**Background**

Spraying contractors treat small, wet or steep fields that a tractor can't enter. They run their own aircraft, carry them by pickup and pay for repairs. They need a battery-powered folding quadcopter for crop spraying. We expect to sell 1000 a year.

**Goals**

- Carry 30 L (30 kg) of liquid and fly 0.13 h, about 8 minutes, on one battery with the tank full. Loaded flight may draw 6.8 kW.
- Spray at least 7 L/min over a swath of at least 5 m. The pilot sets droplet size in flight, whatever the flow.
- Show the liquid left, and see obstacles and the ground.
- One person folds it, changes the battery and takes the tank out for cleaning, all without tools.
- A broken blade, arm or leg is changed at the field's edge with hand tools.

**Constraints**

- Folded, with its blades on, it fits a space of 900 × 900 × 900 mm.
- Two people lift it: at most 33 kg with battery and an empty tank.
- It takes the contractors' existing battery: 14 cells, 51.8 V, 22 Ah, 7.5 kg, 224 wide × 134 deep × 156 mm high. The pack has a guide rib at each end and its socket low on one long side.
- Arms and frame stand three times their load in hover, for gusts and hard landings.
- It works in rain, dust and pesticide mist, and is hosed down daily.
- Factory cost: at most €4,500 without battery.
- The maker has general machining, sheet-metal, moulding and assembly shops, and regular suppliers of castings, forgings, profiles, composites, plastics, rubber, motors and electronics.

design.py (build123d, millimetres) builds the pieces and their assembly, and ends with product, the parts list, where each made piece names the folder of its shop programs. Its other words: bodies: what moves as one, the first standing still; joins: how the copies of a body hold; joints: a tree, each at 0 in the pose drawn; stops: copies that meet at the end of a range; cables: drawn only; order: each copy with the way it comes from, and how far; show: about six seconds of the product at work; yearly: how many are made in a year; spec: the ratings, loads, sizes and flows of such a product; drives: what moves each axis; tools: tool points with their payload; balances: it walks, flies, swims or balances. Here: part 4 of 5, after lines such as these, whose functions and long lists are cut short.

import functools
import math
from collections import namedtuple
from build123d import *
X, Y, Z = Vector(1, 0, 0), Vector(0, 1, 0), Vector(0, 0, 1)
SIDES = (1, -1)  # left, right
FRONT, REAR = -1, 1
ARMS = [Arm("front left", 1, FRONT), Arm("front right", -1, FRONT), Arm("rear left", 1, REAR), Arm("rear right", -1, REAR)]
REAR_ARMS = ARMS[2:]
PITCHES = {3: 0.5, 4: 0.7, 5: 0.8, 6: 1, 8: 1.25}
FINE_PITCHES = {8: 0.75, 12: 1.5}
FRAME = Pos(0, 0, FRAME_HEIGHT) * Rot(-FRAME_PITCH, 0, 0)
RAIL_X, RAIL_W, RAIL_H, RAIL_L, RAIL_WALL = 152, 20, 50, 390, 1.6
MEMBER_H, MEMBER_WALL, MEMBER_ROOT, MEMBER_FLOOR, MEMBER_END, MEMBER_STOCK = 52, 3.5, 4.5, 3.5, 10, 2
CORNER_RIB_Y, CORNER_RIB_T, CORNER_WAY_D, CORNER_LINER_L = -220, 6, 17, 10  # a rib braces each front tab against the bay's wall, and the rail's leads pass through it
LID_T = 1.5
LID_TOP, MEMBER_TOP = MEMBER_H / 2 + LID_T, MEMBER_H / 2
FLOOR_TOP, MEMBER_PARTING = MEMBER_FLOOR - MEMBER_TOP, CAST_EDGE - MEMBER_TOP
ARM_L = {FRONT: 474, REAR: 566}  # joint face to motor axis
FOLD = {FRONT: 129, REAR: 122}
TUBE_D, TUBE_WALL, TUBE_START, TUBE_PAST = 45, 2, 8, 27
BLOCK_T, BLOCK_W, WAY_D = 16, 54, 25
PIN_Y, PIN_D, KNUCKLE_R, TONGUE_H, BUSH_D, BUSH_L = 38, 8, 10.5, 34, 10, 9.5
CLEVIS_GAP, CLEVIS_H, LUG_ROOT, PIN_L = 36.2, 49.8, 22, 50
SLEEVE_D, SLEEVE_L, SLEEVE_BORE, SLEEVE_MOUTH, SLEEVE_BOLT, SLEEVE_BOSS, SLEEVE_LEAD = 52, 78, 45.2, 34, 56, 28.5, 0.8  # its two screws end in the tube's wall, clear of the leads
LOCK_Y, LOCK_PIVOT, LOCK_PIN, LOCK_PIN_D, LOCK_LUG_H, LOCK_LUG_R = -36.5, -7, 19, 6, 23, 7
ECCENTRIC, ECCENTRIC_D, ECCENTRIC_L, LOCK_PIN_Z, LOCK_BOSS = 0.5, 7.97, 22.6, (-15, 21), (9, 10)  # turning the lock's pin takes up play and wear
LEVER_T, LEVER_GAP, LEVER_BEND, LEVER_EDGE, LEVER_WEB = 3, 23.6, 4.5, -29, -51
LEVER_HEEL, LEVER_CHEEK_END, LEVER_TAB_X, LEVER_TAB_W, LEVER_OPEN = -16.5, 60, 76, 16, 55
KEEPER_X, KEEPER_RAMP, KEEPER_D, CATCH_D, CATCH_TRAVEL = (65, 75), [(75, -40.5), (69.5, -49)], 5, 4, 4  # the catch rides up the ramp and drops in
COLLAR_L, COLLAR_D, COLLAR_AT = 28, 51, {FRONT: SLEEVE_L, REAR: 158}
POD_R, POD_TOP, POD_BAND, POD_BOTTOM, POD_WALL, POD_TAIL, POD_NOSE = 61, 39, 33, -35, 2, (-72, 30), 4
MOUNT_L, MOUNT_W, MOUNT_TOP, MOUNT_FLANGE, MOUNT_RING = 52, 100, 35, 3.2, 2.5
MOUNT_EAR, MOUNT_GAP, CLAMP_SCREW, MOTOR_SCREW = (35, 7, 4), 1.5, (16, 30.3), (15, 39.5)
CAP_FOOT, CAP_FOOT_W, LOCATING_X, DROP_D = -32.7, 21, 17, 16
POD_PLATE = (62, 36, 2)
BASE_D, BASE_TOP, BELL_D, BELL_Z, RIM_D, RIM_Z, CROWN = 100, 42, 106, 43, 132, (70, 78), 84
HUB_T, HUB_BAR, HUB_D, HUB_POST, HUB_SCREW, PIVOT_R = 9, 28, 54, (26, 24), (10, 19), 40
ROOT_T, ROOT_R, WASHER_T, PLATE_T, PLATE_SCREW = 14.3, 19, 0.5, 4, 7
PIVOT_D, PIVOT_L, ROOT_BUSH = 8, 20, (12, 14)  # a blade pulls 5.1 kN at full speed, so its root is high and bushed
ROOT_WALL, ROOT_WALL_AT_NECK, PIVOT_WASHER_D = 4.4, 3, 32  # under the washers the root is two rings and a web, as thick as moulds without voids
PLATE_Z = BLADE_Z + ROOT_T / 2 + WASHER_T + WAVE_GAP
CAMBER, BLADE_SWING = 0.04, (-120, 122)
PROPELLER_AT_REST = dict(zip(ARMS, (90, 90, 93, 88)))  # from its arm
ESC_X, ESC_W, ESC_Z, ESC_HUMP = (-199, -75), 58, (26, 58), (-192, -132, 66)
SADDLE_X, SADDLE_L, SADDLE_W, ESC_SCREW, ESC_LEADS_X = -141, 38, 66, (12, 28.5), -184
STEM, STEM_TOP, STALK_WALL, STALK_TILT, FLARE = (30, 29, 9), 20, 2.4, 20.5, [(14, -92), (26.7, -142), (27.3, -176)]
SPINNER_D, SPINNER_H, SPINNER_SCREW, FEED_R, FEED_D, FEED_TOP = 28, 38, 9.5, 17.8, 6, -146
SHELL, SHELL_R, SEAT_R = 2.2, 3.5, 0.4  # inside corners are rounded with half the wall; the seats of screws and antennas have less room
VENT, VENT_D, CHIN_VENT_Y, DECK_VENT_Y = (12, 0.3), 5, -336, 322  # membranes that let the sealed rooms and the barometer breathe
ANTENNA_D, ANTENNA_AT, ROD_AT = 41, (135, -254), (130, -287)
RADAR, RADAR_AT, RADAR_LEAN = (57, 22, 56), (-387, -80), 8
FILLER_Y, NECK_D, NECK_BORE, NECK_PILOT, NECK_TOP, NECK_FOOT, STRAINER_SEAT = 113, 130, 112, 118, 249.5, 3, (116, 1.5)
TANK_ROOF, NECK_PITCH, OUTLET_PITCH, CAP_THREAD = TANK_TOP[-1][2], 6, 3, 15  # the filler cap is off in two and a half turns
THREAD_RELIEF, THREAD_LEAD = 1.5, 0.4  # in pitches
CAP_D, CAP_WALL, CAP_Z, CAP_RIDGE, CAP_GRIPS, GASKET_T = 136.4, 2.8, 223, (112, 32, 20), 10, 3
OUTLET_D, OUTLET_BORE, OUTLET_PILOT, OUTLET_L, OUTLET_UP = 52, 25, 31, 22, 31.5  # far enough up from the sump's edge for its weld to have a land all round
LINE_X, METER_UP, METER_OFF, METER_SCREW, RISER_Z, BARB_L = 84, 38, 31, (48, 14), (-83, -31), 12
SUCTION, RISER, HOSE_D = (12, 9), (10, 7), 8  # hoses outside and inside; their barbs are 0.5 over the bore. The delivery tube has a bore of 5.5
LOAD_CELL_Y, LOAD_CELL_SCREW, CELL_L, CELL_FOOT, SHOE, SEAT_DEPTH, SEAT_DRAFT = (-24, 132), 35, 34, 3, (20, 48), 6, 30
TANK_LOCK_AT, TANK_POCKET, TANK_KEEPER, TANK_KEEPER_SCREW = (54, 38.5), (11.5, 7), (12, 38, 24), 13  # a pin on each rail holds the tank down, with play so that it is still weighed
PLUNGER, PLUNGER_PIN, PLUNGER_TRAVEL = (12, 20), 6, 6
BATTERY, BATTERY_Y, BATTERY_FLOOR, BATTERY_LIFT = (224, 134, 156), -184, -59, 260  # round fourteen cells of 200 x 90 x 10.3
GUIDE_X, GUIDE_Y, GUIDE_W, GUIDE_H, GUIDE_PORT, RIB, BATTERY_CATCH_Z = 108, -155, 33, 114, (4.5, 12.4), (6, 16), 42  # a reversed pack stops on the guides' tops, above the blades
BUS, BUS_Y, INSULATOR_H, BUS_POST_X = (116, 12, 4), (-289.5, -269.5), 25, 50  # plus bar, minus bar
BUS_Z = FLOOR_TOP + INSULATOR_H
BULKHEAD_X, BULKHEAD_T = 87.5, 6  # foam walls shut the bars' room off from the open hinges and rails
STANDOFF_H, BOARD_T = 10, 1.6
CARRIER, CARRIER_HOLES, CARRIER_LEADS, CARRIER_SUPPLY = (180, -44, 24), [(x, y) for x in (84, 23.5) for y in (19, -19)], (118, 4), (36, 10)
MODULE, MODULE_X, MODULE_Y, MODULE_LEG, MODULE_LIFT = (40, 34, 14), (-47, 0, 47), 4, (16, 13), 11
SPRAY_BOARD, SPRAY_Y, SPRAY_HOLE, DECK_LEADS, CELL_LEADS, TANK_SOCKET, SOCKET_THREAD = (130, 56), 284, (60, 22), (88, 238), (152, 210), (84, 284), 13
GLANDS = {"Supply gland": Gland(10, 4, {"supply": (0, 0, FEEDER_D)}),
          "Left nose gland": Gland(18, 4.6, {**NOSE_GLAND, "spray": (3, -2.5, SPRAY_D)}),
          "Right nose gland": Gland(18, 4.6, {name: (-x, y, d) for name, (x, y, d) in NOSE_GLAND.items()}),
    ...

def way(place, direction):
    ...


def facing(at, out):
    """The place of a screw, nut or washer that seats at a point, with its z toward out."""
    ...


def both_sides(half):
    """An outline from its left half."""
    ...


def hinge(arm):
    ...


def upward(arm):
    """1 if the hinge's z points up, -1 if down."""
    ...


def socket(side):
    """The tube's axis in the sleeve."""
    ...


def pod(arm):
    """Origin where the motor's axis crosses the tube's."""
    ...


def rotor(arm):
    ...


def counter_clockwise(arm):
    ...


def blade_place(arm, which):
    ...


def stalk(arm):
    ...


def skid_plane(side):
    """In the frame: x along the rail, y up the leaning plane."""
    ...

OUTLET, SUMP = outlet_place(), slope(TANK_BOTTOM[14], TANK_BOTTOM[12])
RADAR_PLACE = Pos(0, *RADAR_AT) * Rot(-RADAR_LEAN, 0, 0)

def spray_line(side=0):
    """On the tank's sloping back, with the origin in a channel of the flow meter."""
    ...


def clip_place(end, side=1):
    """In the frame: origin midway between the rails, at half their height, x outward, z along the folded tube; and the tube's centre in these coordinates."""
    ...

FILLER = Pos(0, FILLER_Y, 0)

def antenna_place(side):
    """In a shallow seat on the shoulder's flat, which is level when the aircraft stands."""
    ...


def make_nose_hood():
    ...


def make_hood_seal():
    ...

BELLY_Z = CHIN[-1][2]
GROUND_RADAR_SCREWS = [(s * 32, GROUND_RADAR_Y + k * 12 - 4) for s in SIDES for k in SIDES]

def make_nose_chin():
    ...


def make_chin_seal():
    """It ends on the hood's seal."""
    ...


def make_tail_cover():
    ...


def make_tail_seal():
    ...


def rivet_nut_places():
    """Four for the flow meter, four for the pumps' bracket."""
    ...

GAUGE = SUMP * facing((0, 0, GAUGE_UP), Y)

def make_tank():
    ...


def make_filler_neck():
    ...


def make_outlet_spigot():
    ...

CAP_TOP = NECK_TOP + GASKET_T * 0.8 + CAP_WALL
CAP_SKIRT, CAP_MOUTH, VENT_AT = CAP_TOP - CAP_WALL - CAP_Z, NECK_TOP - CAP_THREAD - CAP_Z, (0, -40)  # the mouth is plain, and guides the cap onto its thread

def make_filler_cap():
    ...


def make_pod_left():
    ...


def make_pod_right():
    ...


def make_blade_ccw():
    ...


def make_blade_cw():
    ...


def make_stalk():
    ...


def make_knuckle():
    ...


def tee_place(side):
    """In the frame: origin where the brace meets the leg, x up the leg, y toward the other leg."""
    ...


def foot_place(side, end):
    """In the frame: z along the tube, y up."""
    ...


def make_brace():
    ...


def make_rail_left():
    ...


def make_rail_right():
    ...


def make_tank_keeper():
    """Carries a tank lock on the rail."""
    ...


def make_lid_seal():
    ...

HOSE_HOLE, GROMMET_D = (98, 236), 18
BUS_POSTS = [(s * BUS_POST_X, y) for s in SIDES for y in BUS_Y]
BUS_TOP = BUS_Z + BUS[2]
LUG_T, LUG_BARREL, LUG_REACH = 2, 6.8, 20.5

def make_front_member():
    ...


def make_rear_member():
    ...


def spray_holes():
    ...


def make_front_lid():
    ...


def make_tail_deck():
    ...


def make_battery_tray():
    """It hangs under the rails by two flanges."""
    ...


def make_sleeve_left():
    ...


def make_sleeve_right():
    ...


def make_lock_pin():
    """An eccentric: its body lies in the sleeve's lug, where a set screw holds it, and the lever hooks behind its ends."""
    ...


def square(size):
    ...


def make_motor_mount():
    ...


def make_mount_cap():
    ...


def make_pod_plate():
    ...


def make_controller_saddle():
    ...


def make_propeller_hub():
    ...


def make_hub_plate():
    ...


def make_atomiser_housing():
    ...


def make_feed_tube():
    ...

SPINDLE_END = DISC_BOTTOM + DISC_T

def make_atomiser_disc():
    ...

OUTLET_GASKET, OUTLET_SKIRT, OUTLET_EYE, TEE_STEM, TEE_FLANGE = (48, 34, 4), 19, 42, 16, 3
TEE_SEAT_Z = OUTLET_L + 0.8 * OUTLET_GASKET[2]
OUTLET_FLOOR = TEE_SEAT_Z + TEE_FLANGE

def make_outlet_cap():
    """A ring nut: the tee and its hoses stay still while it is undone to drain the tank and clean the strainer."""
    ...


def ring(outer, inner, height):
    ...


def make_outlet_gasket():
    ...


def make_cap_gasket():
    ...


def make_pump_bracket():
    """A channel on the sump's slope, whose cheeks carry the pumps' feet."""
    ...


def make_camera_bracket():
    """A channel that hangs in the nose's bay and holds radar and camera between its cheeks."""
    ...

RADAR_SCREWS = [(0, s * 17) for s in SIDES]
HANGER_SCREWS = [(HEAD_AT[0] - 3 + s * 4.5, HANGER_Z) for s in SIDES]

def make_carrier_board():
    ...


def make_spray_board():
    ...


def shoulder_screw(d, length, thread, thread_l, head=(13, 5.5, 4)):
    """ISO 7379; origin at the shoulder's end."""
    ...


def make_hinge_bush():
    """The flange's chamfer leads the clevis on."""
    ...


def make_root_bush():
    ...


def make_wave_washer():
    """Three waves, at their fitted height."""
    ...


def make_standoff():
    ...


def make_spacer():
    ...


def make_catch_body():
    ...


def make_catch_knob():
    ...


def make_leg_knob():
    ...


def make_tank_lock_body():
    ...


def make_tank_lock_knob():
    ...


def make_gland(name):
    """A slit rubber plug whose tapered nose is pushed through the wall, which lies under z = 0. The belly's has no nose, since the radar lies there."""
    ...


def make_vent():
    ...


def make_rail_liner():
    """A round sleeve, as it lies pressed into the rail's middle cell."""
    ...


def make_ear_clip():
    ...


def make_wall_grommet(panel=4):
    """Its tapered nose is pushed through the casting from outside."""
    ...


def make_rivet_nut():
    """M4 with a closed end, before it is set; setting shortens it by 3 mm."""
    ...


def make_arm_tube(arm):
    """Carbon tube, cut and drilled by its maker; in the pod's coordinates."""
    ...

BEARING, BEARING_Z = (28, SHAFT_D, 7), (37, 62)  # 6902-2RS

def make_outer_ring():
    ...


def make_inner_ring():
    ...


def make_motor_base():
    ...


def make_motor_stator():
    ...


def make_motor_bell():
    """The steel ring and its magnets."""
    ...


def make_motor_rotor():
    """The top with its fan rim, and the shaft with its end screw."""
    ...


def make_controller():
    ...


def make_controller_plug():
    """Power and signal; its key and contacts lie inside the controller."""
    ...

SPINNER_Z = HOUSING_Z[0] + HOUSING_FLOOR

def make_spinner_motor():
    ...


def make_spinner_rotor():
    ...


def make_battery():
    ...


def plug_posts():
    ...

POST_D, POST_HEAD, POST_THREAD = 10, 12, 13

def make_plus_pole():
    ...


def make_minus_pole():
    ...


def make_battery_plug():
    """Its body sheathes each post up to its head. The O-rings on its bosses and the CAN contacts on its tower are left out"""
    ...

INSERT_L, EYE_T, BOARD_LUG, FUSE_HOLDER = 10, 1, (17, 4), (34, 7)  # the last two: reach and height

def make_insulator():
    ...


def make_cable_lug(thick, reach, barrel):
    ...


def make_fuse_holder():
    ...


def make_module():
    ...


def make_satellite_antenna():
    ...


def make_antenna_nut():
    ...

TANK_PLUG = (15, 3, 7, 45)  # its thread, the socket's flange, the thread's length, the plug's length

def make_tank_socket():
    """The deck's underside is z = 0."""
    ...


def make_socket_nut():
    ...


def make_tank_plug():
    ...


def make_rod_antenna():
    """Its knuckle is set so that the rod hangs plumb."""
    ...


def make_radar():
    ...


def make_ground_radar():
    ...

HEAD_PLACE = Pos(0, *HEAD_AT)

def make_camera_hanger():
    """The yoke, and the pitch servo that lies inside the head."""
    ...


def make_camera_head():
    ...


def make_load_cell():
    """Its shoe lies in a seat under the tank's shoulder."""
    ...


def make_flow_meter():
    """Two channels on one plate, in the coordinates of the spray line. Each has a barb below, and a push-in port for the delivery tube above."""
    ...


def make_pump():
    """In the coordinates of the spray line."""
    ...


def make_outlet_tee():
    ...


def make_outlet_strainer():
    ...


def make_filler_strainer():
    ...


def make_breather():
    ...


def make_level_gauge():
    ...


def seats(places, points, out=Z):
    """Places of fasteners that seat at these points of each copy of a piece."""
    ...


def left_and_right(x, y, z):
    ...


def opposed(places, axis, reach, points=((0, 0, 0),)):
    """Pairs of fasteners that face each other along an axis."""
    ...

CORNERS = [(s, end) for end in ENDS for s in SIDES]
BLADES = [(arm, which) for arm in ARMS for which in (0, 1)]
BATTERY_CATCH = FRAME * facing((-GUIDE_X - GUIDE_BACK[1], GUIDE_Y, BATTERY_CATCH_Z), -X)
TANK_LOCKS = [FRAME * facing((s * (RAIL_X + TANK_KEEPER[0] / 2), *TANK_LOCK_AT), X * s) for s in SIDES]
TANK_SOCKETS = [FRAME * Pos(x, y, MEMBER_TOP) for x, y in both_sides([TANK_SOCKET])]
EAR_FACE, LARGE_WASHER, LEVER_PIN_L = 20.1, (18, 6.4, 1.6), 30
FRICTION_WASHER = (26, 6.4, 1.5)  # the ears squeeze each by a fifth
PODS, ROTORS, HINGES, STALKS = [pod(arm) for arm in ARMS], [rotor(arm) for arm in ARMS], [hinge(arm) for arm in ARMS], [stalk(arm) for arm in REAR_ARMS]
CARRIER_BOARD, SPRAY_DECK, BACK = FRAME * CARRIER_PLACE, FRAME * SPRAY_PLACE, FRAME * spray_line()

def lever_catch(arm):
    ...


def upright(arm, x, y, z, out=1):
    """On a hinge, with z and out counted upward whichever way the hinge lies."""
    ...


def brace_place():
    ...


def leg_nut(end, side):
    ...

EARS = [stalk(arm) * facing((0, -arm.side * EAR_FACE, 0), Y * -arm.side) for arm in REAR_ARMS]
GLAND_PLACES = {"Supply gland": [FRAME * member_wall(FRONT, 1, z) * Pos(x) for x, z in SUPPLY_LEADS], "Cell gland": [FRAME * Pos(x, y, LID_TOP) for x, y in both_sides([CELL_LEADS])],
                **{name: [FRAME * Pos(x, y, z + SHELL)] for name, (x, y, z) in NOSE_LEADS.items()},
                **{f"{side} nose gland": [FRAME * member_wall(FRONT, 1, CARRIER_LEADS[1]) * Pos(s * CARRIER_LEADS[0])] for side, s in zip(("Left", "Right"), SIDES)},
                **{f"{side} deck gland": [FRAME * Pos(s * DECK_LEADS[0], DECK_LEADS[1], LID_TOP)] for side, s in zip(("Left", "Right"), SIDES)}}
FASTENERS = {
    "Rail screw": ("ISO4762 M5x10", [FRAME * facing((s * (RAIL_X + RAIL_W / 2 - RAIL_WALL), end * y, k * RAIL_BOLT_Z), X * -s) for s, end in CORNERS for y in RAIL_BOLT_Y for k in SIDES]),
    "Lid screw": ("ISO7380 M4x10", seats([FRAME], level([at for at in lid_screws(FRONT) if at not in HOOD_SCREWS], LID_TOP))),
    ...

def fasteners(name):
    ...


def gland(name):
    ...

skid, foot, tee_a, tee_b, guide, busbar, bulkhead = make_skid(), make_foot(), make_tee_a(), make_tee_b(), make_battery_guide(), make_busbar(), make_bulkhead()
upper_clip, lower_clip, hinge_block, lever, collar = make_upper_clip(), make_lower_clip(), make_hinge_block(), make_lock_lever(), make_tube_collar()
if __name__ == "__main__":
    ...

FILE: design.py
    sleeve_left, sleeve_right, mount, mount_cap, saddle = make_sleeve_left(), make_sleeve_right(), make_motor_mount(), make_mount_cap(), make_controller_saddle()
    pod_left, pod_right, pod_plate, hub, hub_plate = make_pod_left(), make_pod_right(), make_pod_plate(), make_propeller_hub(), make_hub_plate()
    blade_cw, blade_ccw, knuckle, stem, housing = make_blade_cw(), make_blade_ccw(), make_knuckle(), make_stalk(), make_atomiser_housing()
    feed_tube, disc, riser, pump, load_cell, module = make_feed_tube(), make_atomiser_disc(), ring(*RISER, RISER_Z[1] - RISER_Z[0]), make_pump(), make_load_cell(), make_module()
    base, stator, bell, motor_rotor, outer_ring, inner_ring = make_motor_base(), make_motor_stator(), make_motor_bell(), make_motor_rotor(), make_outer_ring(), make_inner_ring()
    controller, spinner, spinner_rotor, catch_body, catch_knob = make_controller(), make_spinner_motor(), make_spinner_rotor(), make_catch_body(), make_catch_knob()
    bush, root_bush, lock_pin, leg_knob, insulator, lug = make_hinge_bush(), make_root_bush(), make_lock_pin(), make_leg_knob(), make_insulator(), make_cable_lug(LUG_T, LUG_REACH, LUG_BARREL)
    keeper, tank_lock, tank_knob, tank_socket, socket_nut, tank_plug = make_tank_keeper(), make_tank_lock_body(), make_tank_lock_knob(), make_tank_socket(), make_socket_nut(), make_tank_plug()
    controller_plug, rail_liner, ear_clip, vent, supply_gland, cell_gland = make_controller_plug(), make_rail_liner(), make_ear_clip(), make_vent(), make_gland("Supply gland"), make_gland("Cell gland")

    standoff, spacer, rivet_nut, antenna, antenna_nut, rod_antenna = make_standoff(), make_spacer(), make_rivet_nut(), make_satellite_antenna(), make_antenna_nut(), make_rod_antenna()
    hinge_pin, lever_pivot, blade_bolt = shoulder_screw(PIN_D, PIN_L, 6, 11), shoulder_screw(LOCK_PIN_D - 0.03, LEVER_PIN_L, 5, 9.5, (10, 4.5, 3)), shoulder_screw(PIVOT_D, PIVOT_L, 6, 11)
    blade_washer, wave_washer, friction_washer = ring(PIVOT_WASHER_D, 8.2, WASHER_T), make_wave_washer(), ring(*FRICTION_WASHER)
    wall_grommet, liner, mouth_liner, drop_liner, rib_liner = make_wall_grommet(), *(ring(d - 0.1, d - 2, length) for d, length in ((WAY_D, BLOCK_T + MEMBER_END), (SLEEVE_MOUTH, 10), (DROP_D, 14), (CORNER_WAY_D, CORNER_LINER_L)))
    assembly = Compound(children=[
        FRAME * make_front_member(),  # Front member-1
        FRAME * make_rear_member(),  # Rear member-1
        FRAME * Pos(RAIL_X) * make_rail_left(),  # Rail left-1
        FRAME * Pos(-RAIL_X) * make_rail_right(),  # Rail right-1
        *[FRAME * Pos(s * RAIL_X, end * (RAIL_L / 2 - 3)) * rail_liner for s, end in CORNERS],  # Rail liner
        *[FRAME * facing((s * RAIL_X, CORNER_RIB_Y - CORNER_LINER_L / 2, 0), Y) * rib_liner for s in SIDES],  # Rib liner
        FRAME * Pos(0, 0, MEMBER_TOP) * make_front_lid(),  # Front lid-1
        FRAME * Pos(0, 0, MEMBER_TOP) * make_tail_deck(),  # Tail deck-1
        *[FRAME * clip_place(FRONT, s)[0] * lower_clip for s in SIDES],  # Lower clip
        *[FRAME * clip_place(REAR, s)[0] * upper_clip for s in SIDES],  # Upper clip
        *[FRAME * skid_plane(s) * skid for s in SIDES],  # Skid
        *[leg_nut(REAR, s) * leg_knob for s in SIDES],  # Leg knob
        *[FRAME * foot_place(s, end) * foot for s, end in CORNERS],  # Foot
        brace_place() * make_brace(),  # Brace-1
        *[FRAME * tee_place(s) * tee_a for s in SIDES],  # Tee half A
        *[FRAME * tee_place(s) * tee_b for s in SIDES],  # Tee half B
        FRAME * make_nose_hood(),  # Nose hood-1
        FRAME * make_nose_chin(),  # Nose chin-1
        FRAME * Pos(0, 0, LID_TOP) * make_tail_cover(),  # Tail cover-1
        FRAME * make_hood_seal(),  # Hood seal-1
        FRAME * make_chin_seal(),  # Chin seal-1
        FRAME * Pos(0, 0, LID_TOP) * make_tail_seal(),  # Tail seal-1
        FRAME * make_lid_seal(),  # Lid seal-1
        *[FRAME * Pos(at) * vent for at in ((0, CHIN_VENT_Y, BELLY_Z + SHELL), (0, DECK_VENT_Y, LID_TOP))],  # Vent
        *[place * supply_gland for place in GLAND_PLACES["Supply gland"]],  # Supply gland
        *[place * cell_gland for place in GLAND_PLACES["Cell gland"]],  # Cell gland
        gland("Left nose gland"),  # Left nose gland-1
        gland("Right nose gland"),  # Right nose gland-1
        gland("Left deck gland"),  # Left deck gland-1
        gland("Right deck gland"),  # Right deck gland-1
        gland("Bay gland"),  # Bay gland-1
        gland("Belly gland"),  # Belly gland-1
        *[place * tank_socket for place in TANK_SOCKETS],  # Tank socket
        *[place * Pos(0, 0, LID_T) * socket_nut for place in TANK_SOCKETS],  # Socket nut
        *[place * tank_plug for place in TANK_SOCKETS],  # Tank plug
        *[place * wall_grommet for place in seats([FRAME], left_and_right(*HOSE_HOLE, -MEMBER_TOP))],  # Wall grommet
        *[FRAME * antenna_place(s) * antenna for s in SIDES],  # Satellite antenna
        *[FRAME * antenna_place(s) * facing((0, 0, -SHELL), -Z) * antenna_nut for s in SIDES],  # Antenna nut
        *[FRAME * Pos(at) * rod_antenna for at in left_and_right(*ROD_AT, -MEMBER_TOP)],  # Radio antenna
        FRAME * make_camera_bracket(),  # Camera bracket-1
        FRAME * RADAR_PLACE * make_radar(),  # Obstacle radar-1
        FRAME * make_camera_hanger(),  # Camera servo-1
        FRAME * HEAD_PLACE * make_camera_head(),  # Camera head-1
        FRAME * make_ground_radar(),  # Height radar-1
        *[CARRIER_BOARD * Pos(x, y, -STANDOFF_H) * standoff for x, y in both_sides(CARRIER_HOLES)],  # Standoff
        CARRIER_BOARD * make_carrier_board(),  # Carrier board-1
        CARRIER_BOARD * Pos(MODULE_X[0], MODULE_Y, BOARD_T) * module,  # Positioning module-1
        CARRIER_BOARD * Pos(MODULE_X[1], MODULE_Y, BOARD_T) * module,  # Flight controller-1
        CARRIER_BOARD * Pos(MODULE_X[2], MODULE_Y, BOARD_T) * module,  # Radio module-1
        *[SPRAY_DECK * Pos(x, y, -STANDOFF_H) * spacer for x, y in spray_holes()],  # Spacer
        SPRAY_DECK * make_spray_board(),  # Spray board-1
        FRAME * make_battery_tray(),  # Battery tray-1
        *[FRAME * Pos(s * GUIDE_X, GUIDE_Y, BATTERY_FLOOR) * Rot(0, 0, 90 - 90 * s) * guide for s in SIDES],  # Battery guide
        FRAME * Pos(0, BATTERY_Y, BATTERY_FLOOR) * make_battery(),  # Battery-1
        FRAME * make_battery_plug(),  # Battery plug-1
        FRAME * make_plus_pole(),  # Plus contact-1
        FRAME * make_minus_pole(),  # Minus contact-1
        *[FRAME * Pos(x, y, FLOOR_TOP) * insulator for x, y in BUS_POSTS],  # Insulator
        *[FRAME * Pos(0, y, BUS_Z) * Rot(0, 0, 180 * k) * busbar for k, y in enumerate(BUS_Y)],  # Busbar
        *[FRAME * Pos(x, y, BUS_TOP + LUG_T) * Rot(0, 0, 0 if x > 0 else 180) * Rot(over, 0, 0) * lug for x, y in BUS_POSTS for over in (180, 0)],  # Arm lug
        FRAME * Pos(*plug_posts()[0], BUS_TOP) * Rot(0, 0, 180) * make_fuse_holder(),  # Fuse holder-1
        FRAME * Pos(*plug_posts()[1], BUS_TOP) * make_cable_lug(EYE_T, *BOARD_LUG),  # Board lug-1
        *[FRAME * Plane.YZ.offset(x).location * bulkhead for x in (BULKHEAD_X, -BULKHEAD_X - BULKHEAD_T)],  # Bulkhead
        *[hinge(arm) * hinge_block for arm in ARMS],  # Hinge block
        *[hinge(arm) * facing((0, 0, 0), -X) * liner for arm in ARMS],  # Way liner
        *[place * bush for place in opposed(HINGES, Z, TONGUE_H / 2, [(0, PIN_Y, 0)])],  # Hinge bush
        *[upright(arm, 0, PIN_Y, CLEVIS_H / 2 - PIN_L) * hinge_pin for arm in ARMS],  # Hinge pin
        *[hinge(arm) * lever for arm in ARMS],  # Lock lever
        *[upright(arm, LOCK_PIVOT, LOCK_Y, -LEVER_PIN_L / 2) * lever_pivot for arm in ARMS],  # Lever pivot
        *[place * catch_body for place in [*map(lever_catch, ARMS), BATTERY_CATCH]],  # Catch body
        *[place * catch_knob for place in [*map(lever_catch, ARMS), BATTERY_CATCH]],  # Catch knob
        *[hinge(arm) * sleeve_left for arm in ARMS if arm.side > 0],  # Sleeve left
        *[hinge(arm) * sleeve_right for arm in ARMS if arm.side < 0],  # Sleeve right
        *[hinge(arm) * facing((0, 0, 0), X) * mouth_liner for arm in ARMS],  # Mouth liner
        *[hinge(arm) * Pos(LOCK_PIN, LOCK_Y + ECCENTRIC) * Rot(0, 90 - 90 * upward(arm), 0) * lock_pin for arm in ARMS],  # Lock pin
        pod(ARMS[0]) * make_arm_tube(ARMS[0]),  # Front left tube-1
        pod(ARMS[1]) * make_arm_tube(ARMS[1]),  # Front right tube-1
        pod(ARMS[2]) * make_arm_tube(ARMS[2]),  # Rear left tube-1
        pod(ARMS[3]) * make_arm_tube(ARMS[3]),  # Rear right tube-1
        *[hinge(arm) * socket(arm.side) * Pos(COLLAR_AT[arm.end]) * collar for arm in ARMS],  # Tube collar
        *[pod(arm) * Pos(SADDLE_X) * saddle for arm in ARMS],  # Controller saddle
        *[pod(arm) * controller for arm in ARMS],  # Speed controller
        *[pod(arm) * controller_plug for arm in ARMS],  # Controller plug
        *[pod(arm) * mount for arm in ARMS],  # Motor mount
        *[pod(arm) * mount_cap for arm in ARMS],  # Mount cap
        *[pod(arm) * Pos(0, 0, CAP_FOOT) * drop_liner for arm in REAR_ARMS],  # Drop liner
        *[pod(arm) * pod_left for arm in ARMS],  # Pod half left
        *[pod(arm) * pod_right for arm in ARMS],  # Pod half right
        *[pod(arm) * Pos(0, 0, POD_BOTTOM - POD_PLATE[2]) * pod_plate for arm in ARMS[:2]],  # Pod plate
        *[pod(arm) * base for arm in ARMS],  # Motor base
        *[pod(arm) * stator for arm in ARMS],  # Motor stator
        *[pod(arm) * Pos(0, 0, z) * outer_ring for arm in ARMS for z in BEARING_Z],  # Bearing outer ring
        *[pod(arm) * Pos(0, 0, z) * inner_ring for arm in ARMS for z in BEARING_Z],  # Bearing inner ring
        *[rotor(arm) * motor_rotor for arm in ARMS],  # Motor rotor
        *[rotor(arm) * bell for arm in ARMS],  # Motor bell
        *[rotor(arm) * Pos(0, 0, CROWN) * hub for arm in ARMS],  # Propeller hub
        *[blade_place(arm, which) * blade_cw for arm, which in BLADES if not counter_clockwise(arm)],  # Propeller blade CW
        *[blade_place(arm, which) * blade_ccw for arm, which in BLADES if counter_clockwise(arm)],  # Propeller blade CCW
        *[blade_place(arm, which) * root_bush for arm, which in BLADES],  # Root bush
        *[blade_place(arm, which) * Pos(0, 0, z) * blade_washer for arm, which in BLADES for z in (-ROOT_T / 2 - WASHER_T, ROOT_T / 2)],  # Pivot washer
        *[blade_place(arm, which) * Pos(0, 0, ROOT_T / 2 + WASHER_T) * wave_washer for arm, which in BLADES],  # Wave washer
        *[rotor(arm) * Pos(0, 0, PLATE_Z) * hub_plate for arm in ARMS],  # Hub plate
        *[blade_place(arm, which) * Pos(0, 0, -ROOT_T / 2 - WASHER_T) * blade_bolt for arm, which in BLADES],  # Pivot bolt, thread lock
        *[pod(arm) * knuckle for arm in REAR_ARMS],  # Knuckle
        *[stalk(arm) * stem for arm in REAR_ARMS],  # Stalk
        *[place * friction_washer for place in opposed(STALKS, Y, STEM[1] / 2)],  # Friction washer
        *[place * ring(*LARGE_WASHER) for place in EARS],  # Knuckle washer
        *[stalk(arm) * housing for arm in REAR_ARMS],  # Atomiser housing
        *[stalk(arm) * Pos(-FEED_R) * feed_tube for arm in REAR_ARMS],  # Feed tube
        *[stalk(arm) * spinner for arm in REAR_ARMS],  # Atomiser motor
        *[stalk(arm) * spinner_rotor for arm in REAR_ARMS],  # Atomiser rotor
        *[stalk(arm) * disc for arm in REAR_ARMS],  # Atomiser disc
        *[FRAME * Pos(s * RAIL_X, y, RAIL_H / 2) * load_cell for y in LOAD_CELL_Y for s in SIDES],  # Load cell
        *[FRAME * Pos(s * RAIL_X, TANK_LOCK_AT[0], RAIL_H / 2) * Rot(0, 0, 90 - 90 * s) * keeper for s in SIDES],  # Tank keeper
        *[place * tank_lock for place in TANK_LOCKS],  # Tank lock body
        *[place * tank_knob for place in TANK_LOCKS],  # Tank lock knob
        FRAME * make_tank(),  # Tank-1
        FRAME * FILLER * Pos(0, 0, TANK_ROOF) * make_filler_neck(),  # Filler neck-1
        FRAME * OUTLET * make_outlet_spigot(),  # Outlet spigot-1
        FRAME * FILLER * make_filler_strainer(),  # Filler strainer-1
        FRAME * FILLER * Pos(0, 0, NECK_TOP) * make_cap_gasket(),  # Cap gasket-1
        FRAME * FILLER * make_filler_cap(),  # Filler cap-1
        FRAME * FILLER * Pos(*VENT_AT, CAP_TOP + CAP_RIDGE[2]) * make_breather(),  # Breather-1
        FRAME * OUTLET * Pos(0, 0, OUTLET_L) * make_outlet_gasket(),  # Outlet gasket-1
        FRAME * OUTLET * make_outlet_cap(),  # Outlet cap-1
        FRAME * OUTLET * make_outlet_tee(),  # Outlet tee-1
        FRAME * OUTLET * make_outlet_strainer(),  # Outlet strainer-1
        FRAME * GAUGE * make_level_gauge(),  # Level gauge-1
        *[FRAME * place * rivet_nut for place in rivet_nut_places()],  # Rivet nut
        BACK * make_flow_meter(),  # Flow meter-1
        FRAME * SUMP * make_pump_bracket(),  # Pump bracket-1
        *[FRAME * spray_line(s) * Pos(0, 0, RISER_Z[0]) * riser for s in SIDES],  # Riser
        *[FRAME * spray_line(s) * Pos(0, 0, z) * Rot(0, 0, 90) * ear_clip for s in SIDES for z in (RISER_Z[0] + 2, RISER_Z[1] - 8)],  # Ear clip
        *[FRAME * spray_line(s) * pump for s in SIDES],  # Pump
        *fasteners("Rail screw"),  # Rail screw, thread lock
        *fasteners("Lid screw"),  # Lid screw, thread lock
        *fasteners("Deck screw"),  # Deck screw, thread lock
        *fasteners("Clip screw"),  # Clip screw
        *fasteners("Clip nut"),  # Clip nut
        *fasteners("Leg screw"),  # Leg screw
        *fasteners("Leg nut"),  # Leg nut
        *fasteners("Foot screw"),  # Foot screw
        *fasteners("Foot nut"),  # Foot nut
        *fasteners("Tee screw"),  # Tee screw
        *fasteners("Tee nut"),  # Tee nut
        *fasteners("Hood screw"),  # Hood screw, nylon patch
        *fasteners("Chin screw"),  # Chin screw, nylon patch
        *fasteners("Shell screw"),  # Shell screw
        *fasteners("Tail screw"),  # Tail screw
        *fasteners("Bracket screw"),  # Bracket screw
        *fasteners("Cheek screw"),  # Cheek screw, thread lock
        *fasteners("Radar screw"),  # Radar screw, nylon patch
        *fasteners("Carrier screw"),  # Carrier screw, thread lock
        *fasteners("Module screw"),  # Module screw, thread lock
        *fasteners("Board screw"),  # Board screw, thread lock
        *fasteners("Spacer screw"),  # Spacer screw, thread lock
        *fasteners("Tray screw"),  # Tray screw, thread lock
        *fasteners("Guide screw"),  # Guide screw, thread lock
        *fasteners("Plug screw"),  # Plug screw, thread lock
        *fasteners("Insulator screw"),  # Insulator screw, thread lock
        *fasteners("Lug screw"),  # Lug screw, thread lock
        *fasteners("Post screw"),  # Post screw, thread lock
        *fasteners("Block screw"),  # Block screw, thread lock
        *fasteners("Hinge nut"),  # Hinge nut
        *fasteners("Lever nut"),  # Lever nut
        *fasteners("Lock screw"),  # Lock screw, thread lock
        *fasteners("Sleeve screw"),  # Sleeve screw, thread lock
        *fasteners("Saddle screw"),  # Saddle screw, thread lock
        *fasteners("Controller screw"),  # Controller screw, thread lock
        *fasteners("Clamp screw"),  # Clamp screw, thread lock
        *fasteners("Motor screw"),  # Motor screw, thread lock
        *fasteners("Pod screw"),  # Pod screw, thread lock
        *fasteners("Locating screw"),  # Locating screw, thread lock
        *fasteners("Hub screw"),  # Hub screw, thread lock
        *fasteners("Plate screw"),  # Plate screw, thread lock
        *fasteners("Knuckle screw"),  # Knuckle screw
        *fasteners("Knuckle nut"),  # Knuckle nut
        *fasteners("Housing screw"),  # Housing screw, thread lock
        *fasteners("Atomiser screw"),  # Atomiser screw, thread lock
        *fasteners("Disc screw"),  # Disc screw, thread lock
        *fasteners("Load cell screw"),  # Load cell screw, thread lock
        *fasteners("Meter screw"),  # Meter screw, thread lock
        *fasteners("Keeper screw"),  # Keeper screw, thread lock
        *fasteners("Pump bracket screw"),  # Pump bracket screw, thread lock
        *fasteners("Pump screw"),  # Pump screw
        *fasteners("Pump nut"),  # Pump nut
    ])


# The product


def listed(vector):
    return [round(k, 4) for k in Vector(vector)]


def made(folder, material, finish, **more):
    return {"folder": folder, "material": material, "finish": finish, **more}


def bought(name, material, finish, grams, threads=(), **more):
    return {"bought": name, "material": material, "finish": finish, "grams": grams, **({"threads": list(threads)} if threads else {}), **more}


def thread(at, along, d, length, male=False, pitch=None):
    return {"male": male, "d": d, "pitch": pitch or PITCHES[d], "from": listed(at), "to": listed(Vector(at) + Vector(along) * length)}


GREY, DARK, BLACK, WHITE, RED = "#66676a plastic", "#3b3c3f plastic", "#161617 plastic", "#e6e6e4 plastic", "#a8161c plastic"
ANODISED, PAINTED, CARBON = "#222325 anodised aluminium", "#242527 paint", "#29292b plastic"
ALLOY, SECTION, SHEET, CASTING, NYLON = "aluminium 6061-T6", "aluminium 6063-T6", "aluminium 5052-H32", "aluminium A356", "PA6-GF30"
MOTOR = "brushless outrunner motor 9620, 95 KV, 14S, 2600 W, 4500 W peak"
SPINNER = "brushless atomiser motor 2838, 14S 150 W, 11000 rpm, with driver, IP67"
CAMERA = "FPV camera with lamps and pitch servo with potentiometer, 12 V 6 W"
CONTROLLER = "FOC speed controller 14S 100 A, 200 A peak, PWM and CAN, potted, with keyed sealed plug"
BLADE_PLUG = "keyed blade battery plug 300 A, 600 A for 10 s, anti-spark, with CAN contacts and two sheathed M6 posts"
TANK_LOCK = "index plunger M12x1.5, pin 6, travel 6, with rest position and nylon patch"
CATCH = "mini index plunger M8x0.75 with nylon patch, pin 4, travel 4"

PIECES = {
    "Front member": made("front_member", CASTING, PAINTED),
    "Rear member": made("rear_member", CASTING, PAINTED),
    "Rail left": made("rail_left", SECTION, ANODISED),
    "Rail right": made("rail_right", SECTION, ANODISED),
    "Front lid": made("front_lid", SHEET, ANODISED),
    "Tail deck": made("tail_deck", SHEET, ANODISED),
    "Lower clip": made("lower_clip", "TPU", BLACK),
    "Upper clip": made("upper_clip", "TPU", BLACK),
    "Skid": made("skid", ALLOY, "#161617 paint"),
    "Foot": made("foot", "rubber EPDM", "black rubber"),
    "Brace": made("brace", ALLOY, "#161617 paint"),
    "Tee half A": made("tee_a", NYLON, BLACK),
    "Tee half B": made("tee_b", NYLON, BLACK),
    "Nose hood": made("nose_hood", "ASA", GREY),
    "Nose chin": made("nose_chin", "ASA", GREY),
    "Tail cover": made("tail_cover", "ASA", GREY),
    "Camera bracket": made("camera_bracket", SHEET, ANODISED),
    "Carrier board": made("carrier_board", "FR4", "green"),
    "Spray board": made("spray_board", "FR4", "green"),
    "Battery tray": made("battery_tray", SHEET, ANODISED),
    "Battery guide": made("battery_guide", SECTION, ANODISED),
    "Busbar": made("busbar", "copper", "#c8641e paint"),
    "Bulkhead": made("bulkhead", "foam", "black rubber"),
    "Hinge block": made("hinge_block", ALLOY, ANODISED),
    "Lock lever": made("lock_lever", "stainless steel 420", "blackened steel"),
    "Lock pin": made("lock_pin", "stainless steel 420", "blackened steel"),
    "Sleeve left": made("sleeve_left", CASTING, PAINTED),
    "Sleeve right": made("sleeve_right", CASTING, PAINTED),
    "Tube collar": made("tube_collar", "rubber EPDM", "black rubber"),
    "Controller saddle": made("controller_saddle", SECTION, ANODISED),
    "Motor mount": made("motor_mount", ALLOY, ANODISED),
    "Mount cap": made("mount_cap", ALLOY, ANODISED),
    "Pod half left": made("pod_left", NYLON, DARK),
    "Pod half right": made("pod_right", NYLON, DARK),
    "Pod plate": made("pod_plate", SHEET, ANODISED),
    "Propeller hub": made("propeller_hub", "aluminium 7075-T6", ANODISED),
    "Hub plate": made("hub_plate", ALLOY, ANODISED),
    "Propeller blade CW": made("blade_cw", NYLON, "#3c3d40 plastic"),
    "Propeller blade CCW": made("blade_ccw", NYLON, "#3c3d40 plastic"),
    "Knuckle": made("knuckle", NYLON, BLACK),
    "Stalk": made("stalk", NYLON, BLACK),
    "Atomiser housing": made("atomiser_housing", ALLOY, ANODISED),
    "Feed tube": made("feed_tube", "stainless steel 316", "stainless steel"),
    "Atomiser disc": made("atomiser_disc", "acetal (POM)", BLACK),
    "Tank": made("tank", "HDPE", WHITE),
    "Filler neck": made("filler_neck", "HDPE", WHITE, threads=[thread((0, 0, NECK_TOP - TANK_ROOF), -Z, NECK_D, CAP_THREAD, True, NECK_PITCH)]),
    "Outlet spigot": made("outlet_spigot", "HDPE", WHITE, threads=[thread((0, 0, OUTLET_L), -Z, OUTLET_D, CAP_THREAD, True, OUTLET_PITCH)]),
    "Filler cap": made("filler_cap", "PP", "#77787a plastic", threads=[thread((0, 0, CAP_Z + CAP_MOUTH), Z, NECK_D, CAP_SKIRT - CAP_MOUTH - THREAD_RELIEF * NECK_PITCH, False, NECK_PITCH)]),
    "Cap gasket": made("cap_gasket", "rubber EPDM", "black rubber"),
    "Outlet cap": made("outlet_cap", "PP", BLACK, threads=[thread((0, 0, OUTLET_FLOOR - OUTLET_SKIRT), Z, OUTLET_D, OUTLET_SKIRT - THREAD_RELIEF * OUTLET_PITCH, False, OUTLET_PITCH)]),
    "Outlet gasket": made("outlet_gasket", "rubber EPDM", "black rubber"),
    "Tank keeper": made("tank_keeper", ALLOY, ANODISED),
    "Pump bracket": made("pump_bracket", SHEET, ANODISED),
    "Riser": bought(f"EPDM hose 10 x 7 x {RISER_Z[1] - RISER_Z[0]}", "rubber EPDM", "black rubber", 2.4, tube=RISER[0]),
    "Ear clip": bought("one-ear hose clip for a 10 mm hose, 6 wide", "stainless steel", "stainless steel", 1),
    **{f"{arm.name.capitalize()} tube": bought(f"carbon fibre tube 45 x 2 x {ARM_L[arm.end] + TUBE_PAST - TUBE_START}, drilled, {arm.name}", "carbon fibre epoxy", CARBON, round(0.41 * (ARM_L[arm.end] + TUBE_PAST - TUBE_START))) for arm in ARMS},
    "Motor base": bought(MOTOR, "aluminium", ANODISED, 110, [thread((x, y, MOUNT_TOP), Z, 5, BASE_TOP - MOUNT_TOP) for x, y in square(MOTOR_SCREW)]),
    "Motor stator": bought(MOTOR, "electrical steel and copper", "copper", 520),
    "Motor bell": bought(MOTOR, "steel and magnets", "blackened steel", 210),
    "Motor rotor": bought(MOTOR, "aluminium", ANODISED, 130, [thread((x, y, CROWN), -Z, 4, 9) for x, y in square(HUB_SCREW)]),
    "Bearing outer ring": bought(MOTOR, "bearing steel", "steel", 11),
    "Bearing inner ring": bought(MOTOR, "bearing steel", "steel", 6),
    "Speed controller": bought(CONTROLLER, "aluminium", ANODISED, 260, [thread((SADDLE_X + x, y, ESC_Z[0]), Z, 3, 8) for x, y in square(ESC_SCREW)]),
    "Controller plug": bought(CONTROLLER, "TPE", "black rubber", 8),
    "Atomiser motor": bought(SPINNER, "aluminium", ANODISED, 75, [thread((0, s * SPINNER_SCREW, SPINNER_Z), Z, 3, 4.5) for s in SIDES]),
    "Atomiser rotor": bought(SPINNER, "stainless steel", "stainless steel", 30, [thread((0, 0, SPINDLE_END), Z, 3, 8)]),
    "Pump": bought("magnetic-drive impeller pump, brushless, with driver, 14S 30 W, 4 L/min", "PP-GF30", BLACK, 130),
    "Flow meter": bought("two-channel electromagnetic flow meter with shut-off valves, 12 V 4 W", "PP-GF30", DARK, 190),
    "Level gauge": bought("capacitive empty-tank sensor in a bung for a 12 mm hole, 5 V", "rubber EPDM", "black rubber", 15),
    "Load cell": bought("load cell 50 kg with shoe and overload stop, 1000 ohm bridge, 3 to 10 V, potted", "aluminium", ANODISED, 55),
    "Outlet tee": bought("flanged hose tee for a ring nut, M16 stem, two barbs for 9 mm bore", "PP", BLACK, 12, [thread((0, 0, TEE_SEAT_Z), -Z, TEE_STEM, 8, True, 1.5)]),
    "Outlet strainer": bought("suction strainer M16, 50 mesh", "PP", BLACK, 6, [thread((0, 0, TEE_SEAT_Z), -Z, TEE_STEM, 8, False, 1.5)]),
    "Filler strainer": bought(f"filler basket for a {NECK_BORE} mm bore, 30 mesh", "PP", WHITE, 30),
    "Breather": bought("umbrella breather valve for an 8 mm hole", "silicone", "#77787a plastic", 1),
    "Battery": bought("lithium battery pack 14S 51.8 V 22 Ah 30 C in a hard case, with keyed socket, protection, thermistor, CAN gauge and power switch", "PC-ABS", DARK, 7500),
    "Battery plug": bought(BLADE_PLUG, NYLON, BLACK, 45),
    **{name: bought(BLADE_PLUG, "copper, tinned", "tin", 85, [thread((x, y, BUS_Z), -Z, 6, POST_THREAD)]) for name, (x, y) in zip(("Plus contact", "Minus contact"), plug_posts())},
    "Insulator": bought("standoff insulator M6, 18 x 25", "polyester", RED, 13, [thread((0, 0, 0), Z, 6, INSERT_L), thread((0, 0, INSULATOR_H), -Z, 6, INSERT_L)]),
    "Arm lug": bought("bare ring terminal 10 mm2, M6", "copper, tinned", "tin", 3.6),
    "Board lug": bought("bare ring terminal 1.5 mm2, M6", "copper, tinned", "tin", 1.2),
    "Fuse holder": bought("sealed terminal fuse holder with M6 eye and 1.5 mm2 lead, with mini blade fuse 15 A 80 V", "PA6 and copper", BLACK, 6),
    **{name: bought(what, "aluminium", ANODISED, 35, [thread((s * MODULE_LEG[0], s * MODULE_LEG[1], 0), Z, 3, 8) for s in SIDES]) for name, what in (
        ("Positioning module", "two-antenna RTK receiver module, 5 V 1.5 W"), ("Flight controller", "flight controller module with two damped inertial units and barometer, 5 V 2.5 W"), ("Radio module", "radio and video link module, 12 V 4 W"))},
    "Satellite antenna": bought("helical RTK antenna, M12 stud", "ASA", "#7a7b7d plastic", 30, [thread((0, 0, 0), -Z, 12, 9, True, 1)]),
    "Antenna nut": bought("serrated panel nut M12x1", "brass", "nickel", 3, [thread((0, 0, 0), Z, 12, 4, False, 1)]),
    "Radio antenna": bought("2.4 GHz rod antenna, M8 stud with nylon patch", "TPE", BLACK, 22, [thread((0, 0, 0), Z, 8, 10, True)]),
    "Obstacle radar": bought("obstacle radar 24 GHz, 12 V 3 W", "PBT-GF30", DARK, 80, [thread((s * RADAR[0] / 2, y, z), X * -s, 3, 7) for s in SIDES for y, z in RADAR_SCREWS]),
    "Height radar": bought("terrain radar 24 GHz, 12 V 2 W", "PBT-GF30", DARK, 90, [thread((x, y, BELLY_Z), -Z, 3, 8) for x, y in GROUND_RADAR_SCREWS]),
    "Camera servo": bought(CAMERA, "PA6", BLACK, 40, [thread((s * RADAR[0] / 2, y, z), X * -s, 3, 7) for s in SIDES for y, z in HANGER_SCREWS]),
    "Camera head": bought(CAMERA, "PA6", BLACK, 80),
    "Catch body": bought(CATCH, "stainless steel", "stainless steel", 3, [thread((0, 0, 0), -Z, 8, LEVER_T, True, FINE_PITCHES[8])]),
    "Catch knob": bought(CATCH, "stainless steel and PA6", RED, 3),
    "Tank lock body": bought(TANK_LOCK, "stainless steel", "stainless steel", 16, [thread((0, 0, 0), -Z, *PLUNGER, True, FINE_PITCHES[PLUNGER[0]])]),
    "Tank lock knob": bought(TANK_LOCK, "stainless steel and PA6", BLACK, 16),
    "Tank socket": bought("sealed keyed panel socket, 9 pins 3 A, for a 13 mm hole, IP68", "PA6", BLACK, 5, [thread((0, 0, 0), Z, SOCKET_THREAD, 10, True, 1), thread((0, 0, -TANK_PLUG[1]), -Z, TANK_PLUG[0], TANK_PLUG[2], True, 1)]),
    "Socket nut": bought("panel nut M13x1", "PA6", BLACK, 0.6, [thread((0, 0, 0), Z, SOCKET_THREAD, 4, False, 1)]),
    "Tank plug": bought("sealed keyed cable plug with screw collar, 9 pins 3 A, IP68", "PA6", BLACK, 9, [thread((0, 0, -TANK_PLUG[1]), -Z, TANK_PLUG[0], TANK_PLUG[2] + 1, False, 1)]),
    "Leg knob": bought("fluted knob nut M5, 23 mm, with nylon locking insert", "PA6 and brass", RED, 7, [thread((0, 0, 0), Z, 5, 13)]),
    "Hinge bush": bought("flanged composite bush 8 x 10 x 9.5, flange 15", "mild steel strip with sintered bronze and PTFE lining", "tin-plated steel", 2.75),
    "Hinge pin": bought("shoulder screw 8 x 50, M6, ISO 7379, 12.9, black zinc flake", "alloy steel 12.9", "blackened steel", 27, [thread((0, 0, 0), -Z, 6, 11, True)]),
    "Lever pivot": bought("shoulder screw 6 x 30, M5, ISO 7379, 12.9, black zinc flake", "alloy steel 12.9", "blackened steel", 10, [thread((0, 0, 0), -Z, 5, 9.5, True)]),
    "Pivot bolt": bought("shoulder screw 8 x 20, M6, ISO 7379, 12.9, black zinc flake", "alloy steel 12.9", "blackened steel", 15, [thread((0, 0, 0), -Z, 6, 11, True)]),

    "Root bush": bought("solid CuSn12 plain bearing 8 x 12 x 14, 90 MPa at rest", "phosphor bronze", "bronze", 7.6),
    "Wave washer": bought("wave spring washer 8 x 14 x 0.15, 25 N", "stainless spring steel 301", "stainless steel", 0.12, flexible=True),
    "Pivot washer": bought("acetal washer 8.2 x 32 x 0.5", "acetal (POM)", WHITE, 0.5),
    "Friction washer": bought("self-adhesive rubber washer 6.4 x 26 x 1.5", "rubber EPDM", "black rubber", 0.9),
    "Knuckle washer": bought("large washer M6, 6.4 x 18 x 1.6, ISO 7093", "stainless steel", "stainless steel", 2.8),
    "Standoff": bought("board pillar M3 x 10, male-female, with nylon patch", "brass", "brass", 2.2, [thread((0, 0, 0), -Z, 3, 6, True), thread((0, 0, STANDOFF_H), -Z, 3, 6)]),
    "Spacer": bought("board pillar M3 x 10, tapped through", "brass", "brass", 1.8, [thread((0, 0, 0), Z, 3, STANDOFF_H)]),
    **{name: bought(f"slit cable gland for a {hole} mm hole, {wall} mm panel, leads of {' + '.join(str(d) for *_, d in leads.values())} mm", "rubber EPDM", "black rubber", round(0.001 * hole**2 * (wall + 4), 1), flexible=True)
       for name, (hole, wall, leads) in GLANDS.items()},
    **{name: bought("self-adhesive closed-cell EPDM foam tape 3 x 3, cut to length", "foam", "black rubber", grams) for name, grams in (("Hood seal", 1.7), ("Chin seal", 0.5), ("Tail seal", 1), ("Lid seal", 0.3))},
    "Vent": bought("self-adhesive vent membrane on a polyester carrier, 12 mm, IP67", "PET", WHITE, 0.05, flexible=True),
    "Rail liner": bought("rubber cable sleeve 22 x 20 x 20", "rubber EPDM", "black rubber", 1.5),
    "Rib liner": bought("rubber cable sleeve 17 x 15 x 10", "rubber EPDM", "black rubber", 0.6),
    "Mouth liner": bought("rubber cable sleeve 34 x 32 x 10", "rubber EPDM", "black rubber", 1.2),
    "Wall grommet": bought("push-in rubber grommet for an 18 mm hole, bore 14, 4 mm panel", "rubber", "black rubber", 1.9, flexible=True),
    "Way liner": bought("rubber cable sleeve 25 x 23 x 26", "rubber EPDM", "black rubber", 2.3),
    "Drop liner": bought("rubber cable sleeve 16 x 14 x 14", "rubber EPDM", "black rubber", 0.7),
    "Rivet nut": bought("closed blind rivet nut M4 x 19, flat head, sealed, stainless", "stainless steel", "stainless steel", 2.5, [thread((0, 0, -5), -Z, 4, 11.5)]),
    **{name: {"bought": designation, "material": "stainless steel", "finish": "stainless steel" if name.startswith(("Knuckle", "Saddle", "Controller", "Plate")) else "blackened steel"} for name, (designation, _) in FASTENERS.items()},
    "Rail screw": {"bought": FASTENERS["Rail screw"][0], "material": "alloy steel 10.9, zinc flake", "finish": "blackened steel"},  # at 6 N m a joint holds 140 N m by friction
}
LOCKED = {"Rail screw", "Lid screw", "Deck screw", "Cheek screw", "Carrier screw", "Module screw", "Board screw", "Spacer screw", "Tray screw", "Guide screw", "Plug screw", "Insulator screw",
          "Lug screw", "Post screw", "Block screw", "Lock screw", "Saddle screw", "Controller screw", "Clamp screw", "Motor screw", "Pod screw", "Locating screw", "Hub screw", "Plate screw",
          "Pivot bolt", "Housing screw", "Atomiser screw", "Disc screw", "Load cell screw", "Meter screw", "Sleeve screw", "Keeper screw", "Pump bracket screw"}
PATCHED = {"Hood screw", "Chin screw", "Radar screw"}


def full_name(name):
    """Screws that go into a metal thread are set with thread lock; it would crack the ASA covers, whose screws have a nylon patch."""
    return name + (", thread lock" if name in LOCKED else ", nylon patch" if name in PATCHED else "")


def copies(name, first=0, count=None):
    """Names of a piece's copies; of a fastener all, unless a count is given."""
    count = count or (len(FASTENERS[name][1]) if name in FASTENERS else 1)
    return [f"{full_name(name)}-{first + k + 1}" for k in range(count)]


def share(i, *names, each=1):
    """The copies that belong to the i-th arm, or to the i-th of anything."""
    return [copy for name in names for copy in copies(name, i * each, each)]


def sleeve_copy(arm):
    return f"Sleeve {arm.name.split()[1]}-{1 + (arm.end == REAR)}"


def tube_copy(arm):
    return f"{arm.name.capitalize()} tube-1"


def blade_copy(arm, which):
    return f"Propeller blade {'CCW' if counter_clockwise(arm) else 'CW'}-{2 * (arm.end == REAR) + which + 1}"


def clip_copy(arm):
    return f"{'Upper' if arm.end == REAR else 'Lower'} clip-{1 + (arm.side < 0)}"


def joint(name, kind, on, moves, place, axis, **more):
    return {"name": name, "type": kind, "on": on, "moves": moves, "at": listed(place.position), "axis": listed(way(place, axis)), **more}


def stop(name, at, *between):
    return {"joint": name, "at": at, "between": list(between)}


def blades_folded(arm):
    """Both blades lie along the arm and point to its root; the rear ones lean out, clear of the tank."""
    return {f"{arm.name} rotor": 90 - PROPELLER_AT_REST[arm] - 14 * arm.side * (arm.end == REAR), f"{arm.name} blade 1": 90, f"{arm.name} blade 2": -90}


def freed(arm):
    return {f"{arm.name} catch": CATCH_TRAVEL, f"{arm.name} lock": LEVER_OPEN, **blades_folded(arm)}


BODIES, JOINTS, STOPS, DRIVES, RAILS = {"frame": []}, [], [], [], ["Rail left-1", "Rail right-1"]
JOINS = [["Tank-1", cell, "rests"] for cell in copies("Load cell", count=4)] + [[nut, "Tank-1", "stake"] for nut in copies("Rivet nut", count=8)]  # the rivet nuts bulge behind the wall when set, and are drawn unset
JOINS += [["Filler neck-1", "Tank-1", "weld"], ["Outlet spigot-1", "Tank-1", "weld"]]
JOINS += [[f"{name} seal-1", on, "glue"] for name, on in (("Hood", "Nose hood-1"), ("Chin", "Nose chin-1"), ("Tail", "Tail cover-1"), ("Lid", "Front lid-1"))]
JOINS += [["Vent-1", "Nose chin-1", "glue"], ["Vent-2", "Tail deck-1", "glue"]]
GLAND_WALLS = {"Front member-1": ("Supply", "Left nose", "Right nose"), "Tail deck-1": ("Cell", "Left deck", "Right deck"), "Nose chin-1": ("Bay", "Belly")}
JOINS += [[copy, wall, "press"] for wall, names in GLAND_WALLS.items() for name in names for copy in copies(f"{name} gland", count=len(GLAND_PLACES[f"{name} gland"]))]
for i, s in enumerate(SIDES):
    JOINS += [[f"Riser-{i + 1}", port, "press"] for port in ("Flow meter-1", f"Pump-{i + 1}")] + [[clip, f"Riser-{i + 1}", "clamp"] for clip in share(i, "Ear clip", each=2)]
    JOINS += [[f"Rail liner-{i + k}", RAILS[i], "glue"] for k in (1, 3)] + [[f"{name}-{i + 1}", "Front member-1", "glue"] for name in ("Bulkhead", "Rib liner")]
    JOINS += [[f"Skid-{i + 1}", f"Tee half A-{i + 1}", "clamp"], [f"Foot-{i + 1}", f"Skid-{i + 1}", "clamp"], [f"Foot-{i + 3}", f"Skid-{i + 1}", "clamp"]]

for i, arm in enumerate(ARMS):
    name, sleeve, tube, ahead = arm.name, sleeve_copy(arm), tube_copy(arm), ARMS[i % 2]
    BODIES[f"{name} arm"] = ([sleeve, tube] + share(i, "Tube collar", "Hinge pin", "Hinge nut", "Lock pin", "Lock screw", "Mouth liner", "Controller saddle", "Speed controller", "Controller plug", "Motor mount", "Mount cap", "Pod half left", "Pod half right", "Motor base", "Motor stator")
                             + share(i, "Sleeve screw", "Saddle screw", "Pod screw", "Locating screw", "Bearing outer ring", each=2) + share(i, "Controller screw", "Clamp screw", "Motor screw", each=4)
                             + (share(i, "Pod plate") if arm.end == FRONT else share(i - 2, "Drop liner", "Knuckle", "Knuckle screw", "Knuckle washer", "Knuckle nut")))
    BODIES[f"{name} lever"], BODIES[f"{name} catch"] = share(i, "Lock lever", "Catch body"), share(i, "Catch knob")
    BODIES[f"{name} rotor"] = share(i, "Motor rotor", "Motor bell", "Propeller hub", "Hub plate") + share(i, "Bearing inner ring", "Pivot bolt", "Wave washer", "Plate screw", each=2) + share(i, "Hub screw", "Pivot washer", each=4)
    JOINTS += [
        joint(f"{name} fold", "hinge", "frame", f"{name} arm", hinge(arm) * Pos(0, PIN_Y), Z, range=[0, FOLD[arm.end]], holds_by=share(i, "Lock lever", "Lock pin"), after=freed(arm) if arm.end == FRONT else {**freed(ahead), f"{ahead.name} fold": FOLD[FRONT], **freed(arm)}),
        joint(f"{name} lock", "hinge", "frame", f"{name} lever", hinge(arm) * Pos(LOCK_PIVOT, LOCK_Y), -Z, range=[0, LEVER_OPEN], holds_by=[f"Catch knob-{i + 1}", sleeve], after={f"{name} catch": CATCH_TRAVEL}),
        joint(f"{name} catch", "slide", f"{name} lever", f"{name} catch", lever_catch(arm), Z, range=[0, CATCH_TRAVEL], holds_by=share(i, "Catch knob", "Catch body")),
        joint(f"{name} rotor", "hinge", f"{name} arm", f"{name} rotor", pod(arm) * Pos(0, 0, CROWN), Z)]
    STOPS += [stop(f"{name} fold", 0, sleeve, f"Hinge block-{i + 1}"), stop(f"{name} fold", FOLD[arm.end], tube, clip_copy(arm)),
              stop(f"{name} lock", 0, *share(i, "Lock lever", "Lock pin")), stop(f"{name} lock", LEVER_OPEN, *share(i, "Lock lever", "Hinge block"))]
    DRIVES.append({"joint": f"{name} rotor", "by": share(i, "Motor stator", "Motor bell"), "rated": 7, "peak": 12, "speed": 21600})
    JOINS += [[tube, sleeve, "glue"], [tube, f"Motor mount-{i + 1}", "clamp"], [tube, f"Controller saddle-{i + 1}", "clamp"], [f"Way liner-{i + 1}", f"Hinge block-{i + 1}", "glue"], [f"Mouth liner-{i + 1}", sleeve, "glue"]]
    JOINS += [[bush, f"Hinge block-{i + 1}", "press"] for bush in share(i, "Hinge bush", each=2)] + [[f"Tube collar-{i + 1}", tube, "glue"]]
    for which in (0, 1):
        blade = f"{name} blade {which + 1}"
        BODIES[blade] = [f"Root bush-{2 * i + which + 1}", blade_copy(arm, which)]
        JOINS.append([*BODIES[blade], "press"])
        swing = list(BLADE_SWING) if counter_clockwise(arm) else [-BLADE_SWING[1], -BLADE_SWING[0]]
        JOINTS.append(joint(blade, "hinge", f"{name} rotor", blade, blade_place(arm, which), Z, range=swing, holds_by=[f"Pivot washer-{4 * i + 2 * which + 2}", blade_copy(arm, which)]))  # the wave washer presses them together

for i, arm in enumerate(REAR_ARMS):
    side = arm.name.split()[1]
    BODIES[f"{side} stalk"] = share(i, "Stalk", "Atomiser housing", "Feed tube", "Atomiser motor") + share(i, "Housing screw", "Atomiser screw", "Friction washer", each=2)
    BODIES[f"{side} disc"] = share(i, "Atomiser rotor", "Atomiser disc", "Disc screw")
    JOINTS += [joint(f"{side} stalk", "hinge", f"{arm.name} arm", f"{side} stalk", stalk(arm), Y, range=[-STALK_TILT, STALK_TILT], holds_by=[f"Friction washer-{2 * i + 1}", f"Knuckle-{i + 1}"]),
               joint(f"{side} disc", "hinge", f"{side} stalk", f"{side} disc", stalk(arm) * Pos(0, 0, SPINNER_Z), Z)]
    STOPS += [stop(f"{side} stalk", s * STALK_TILT, *share(i, "Stalk", "Knuckle")) for s in SIDES]
    DRIVES.append({"joint": f"{side} disc", "by": share(i, "Atomiser motor", "Atomiser rotor"), "rated": 0.13, "peak": 0.25, "speed": 66000})  # throwing 4 L/min at full speed takes 0.11 N m
    JOINS += [[f"Feed tube-{i + 1}", f"Atomiser housing-{i + 1}", "glue"], [f"Drop liner-{i + 1}", f"Mount cap-{i + 3}", "glue"]] + [[washer, f"Stalk-{i + 1}", "glue"] for washer in share(i, "Friction washer", each=2)]
    BODIES[f"{side} tank lock"] = share(i, "Tank lock knob")
    JOINTS.append(joint(f"{side} tank lock", "slide", "frame", f"{side} tank lock", TANK_LOCKS[i], Z, range=[0, PLUNGER_TRAVEL], holds_by=share(i, "Tank lock knob", "Tank lock body")))

BODIES.update({"camera": ["Camera head-1"], "filler cap": ["Filler cap-1", "Breather-1", "Cap gasket-1"], "battery": ["Battery-1"], "battery catch": ["Catch knob-5"]})
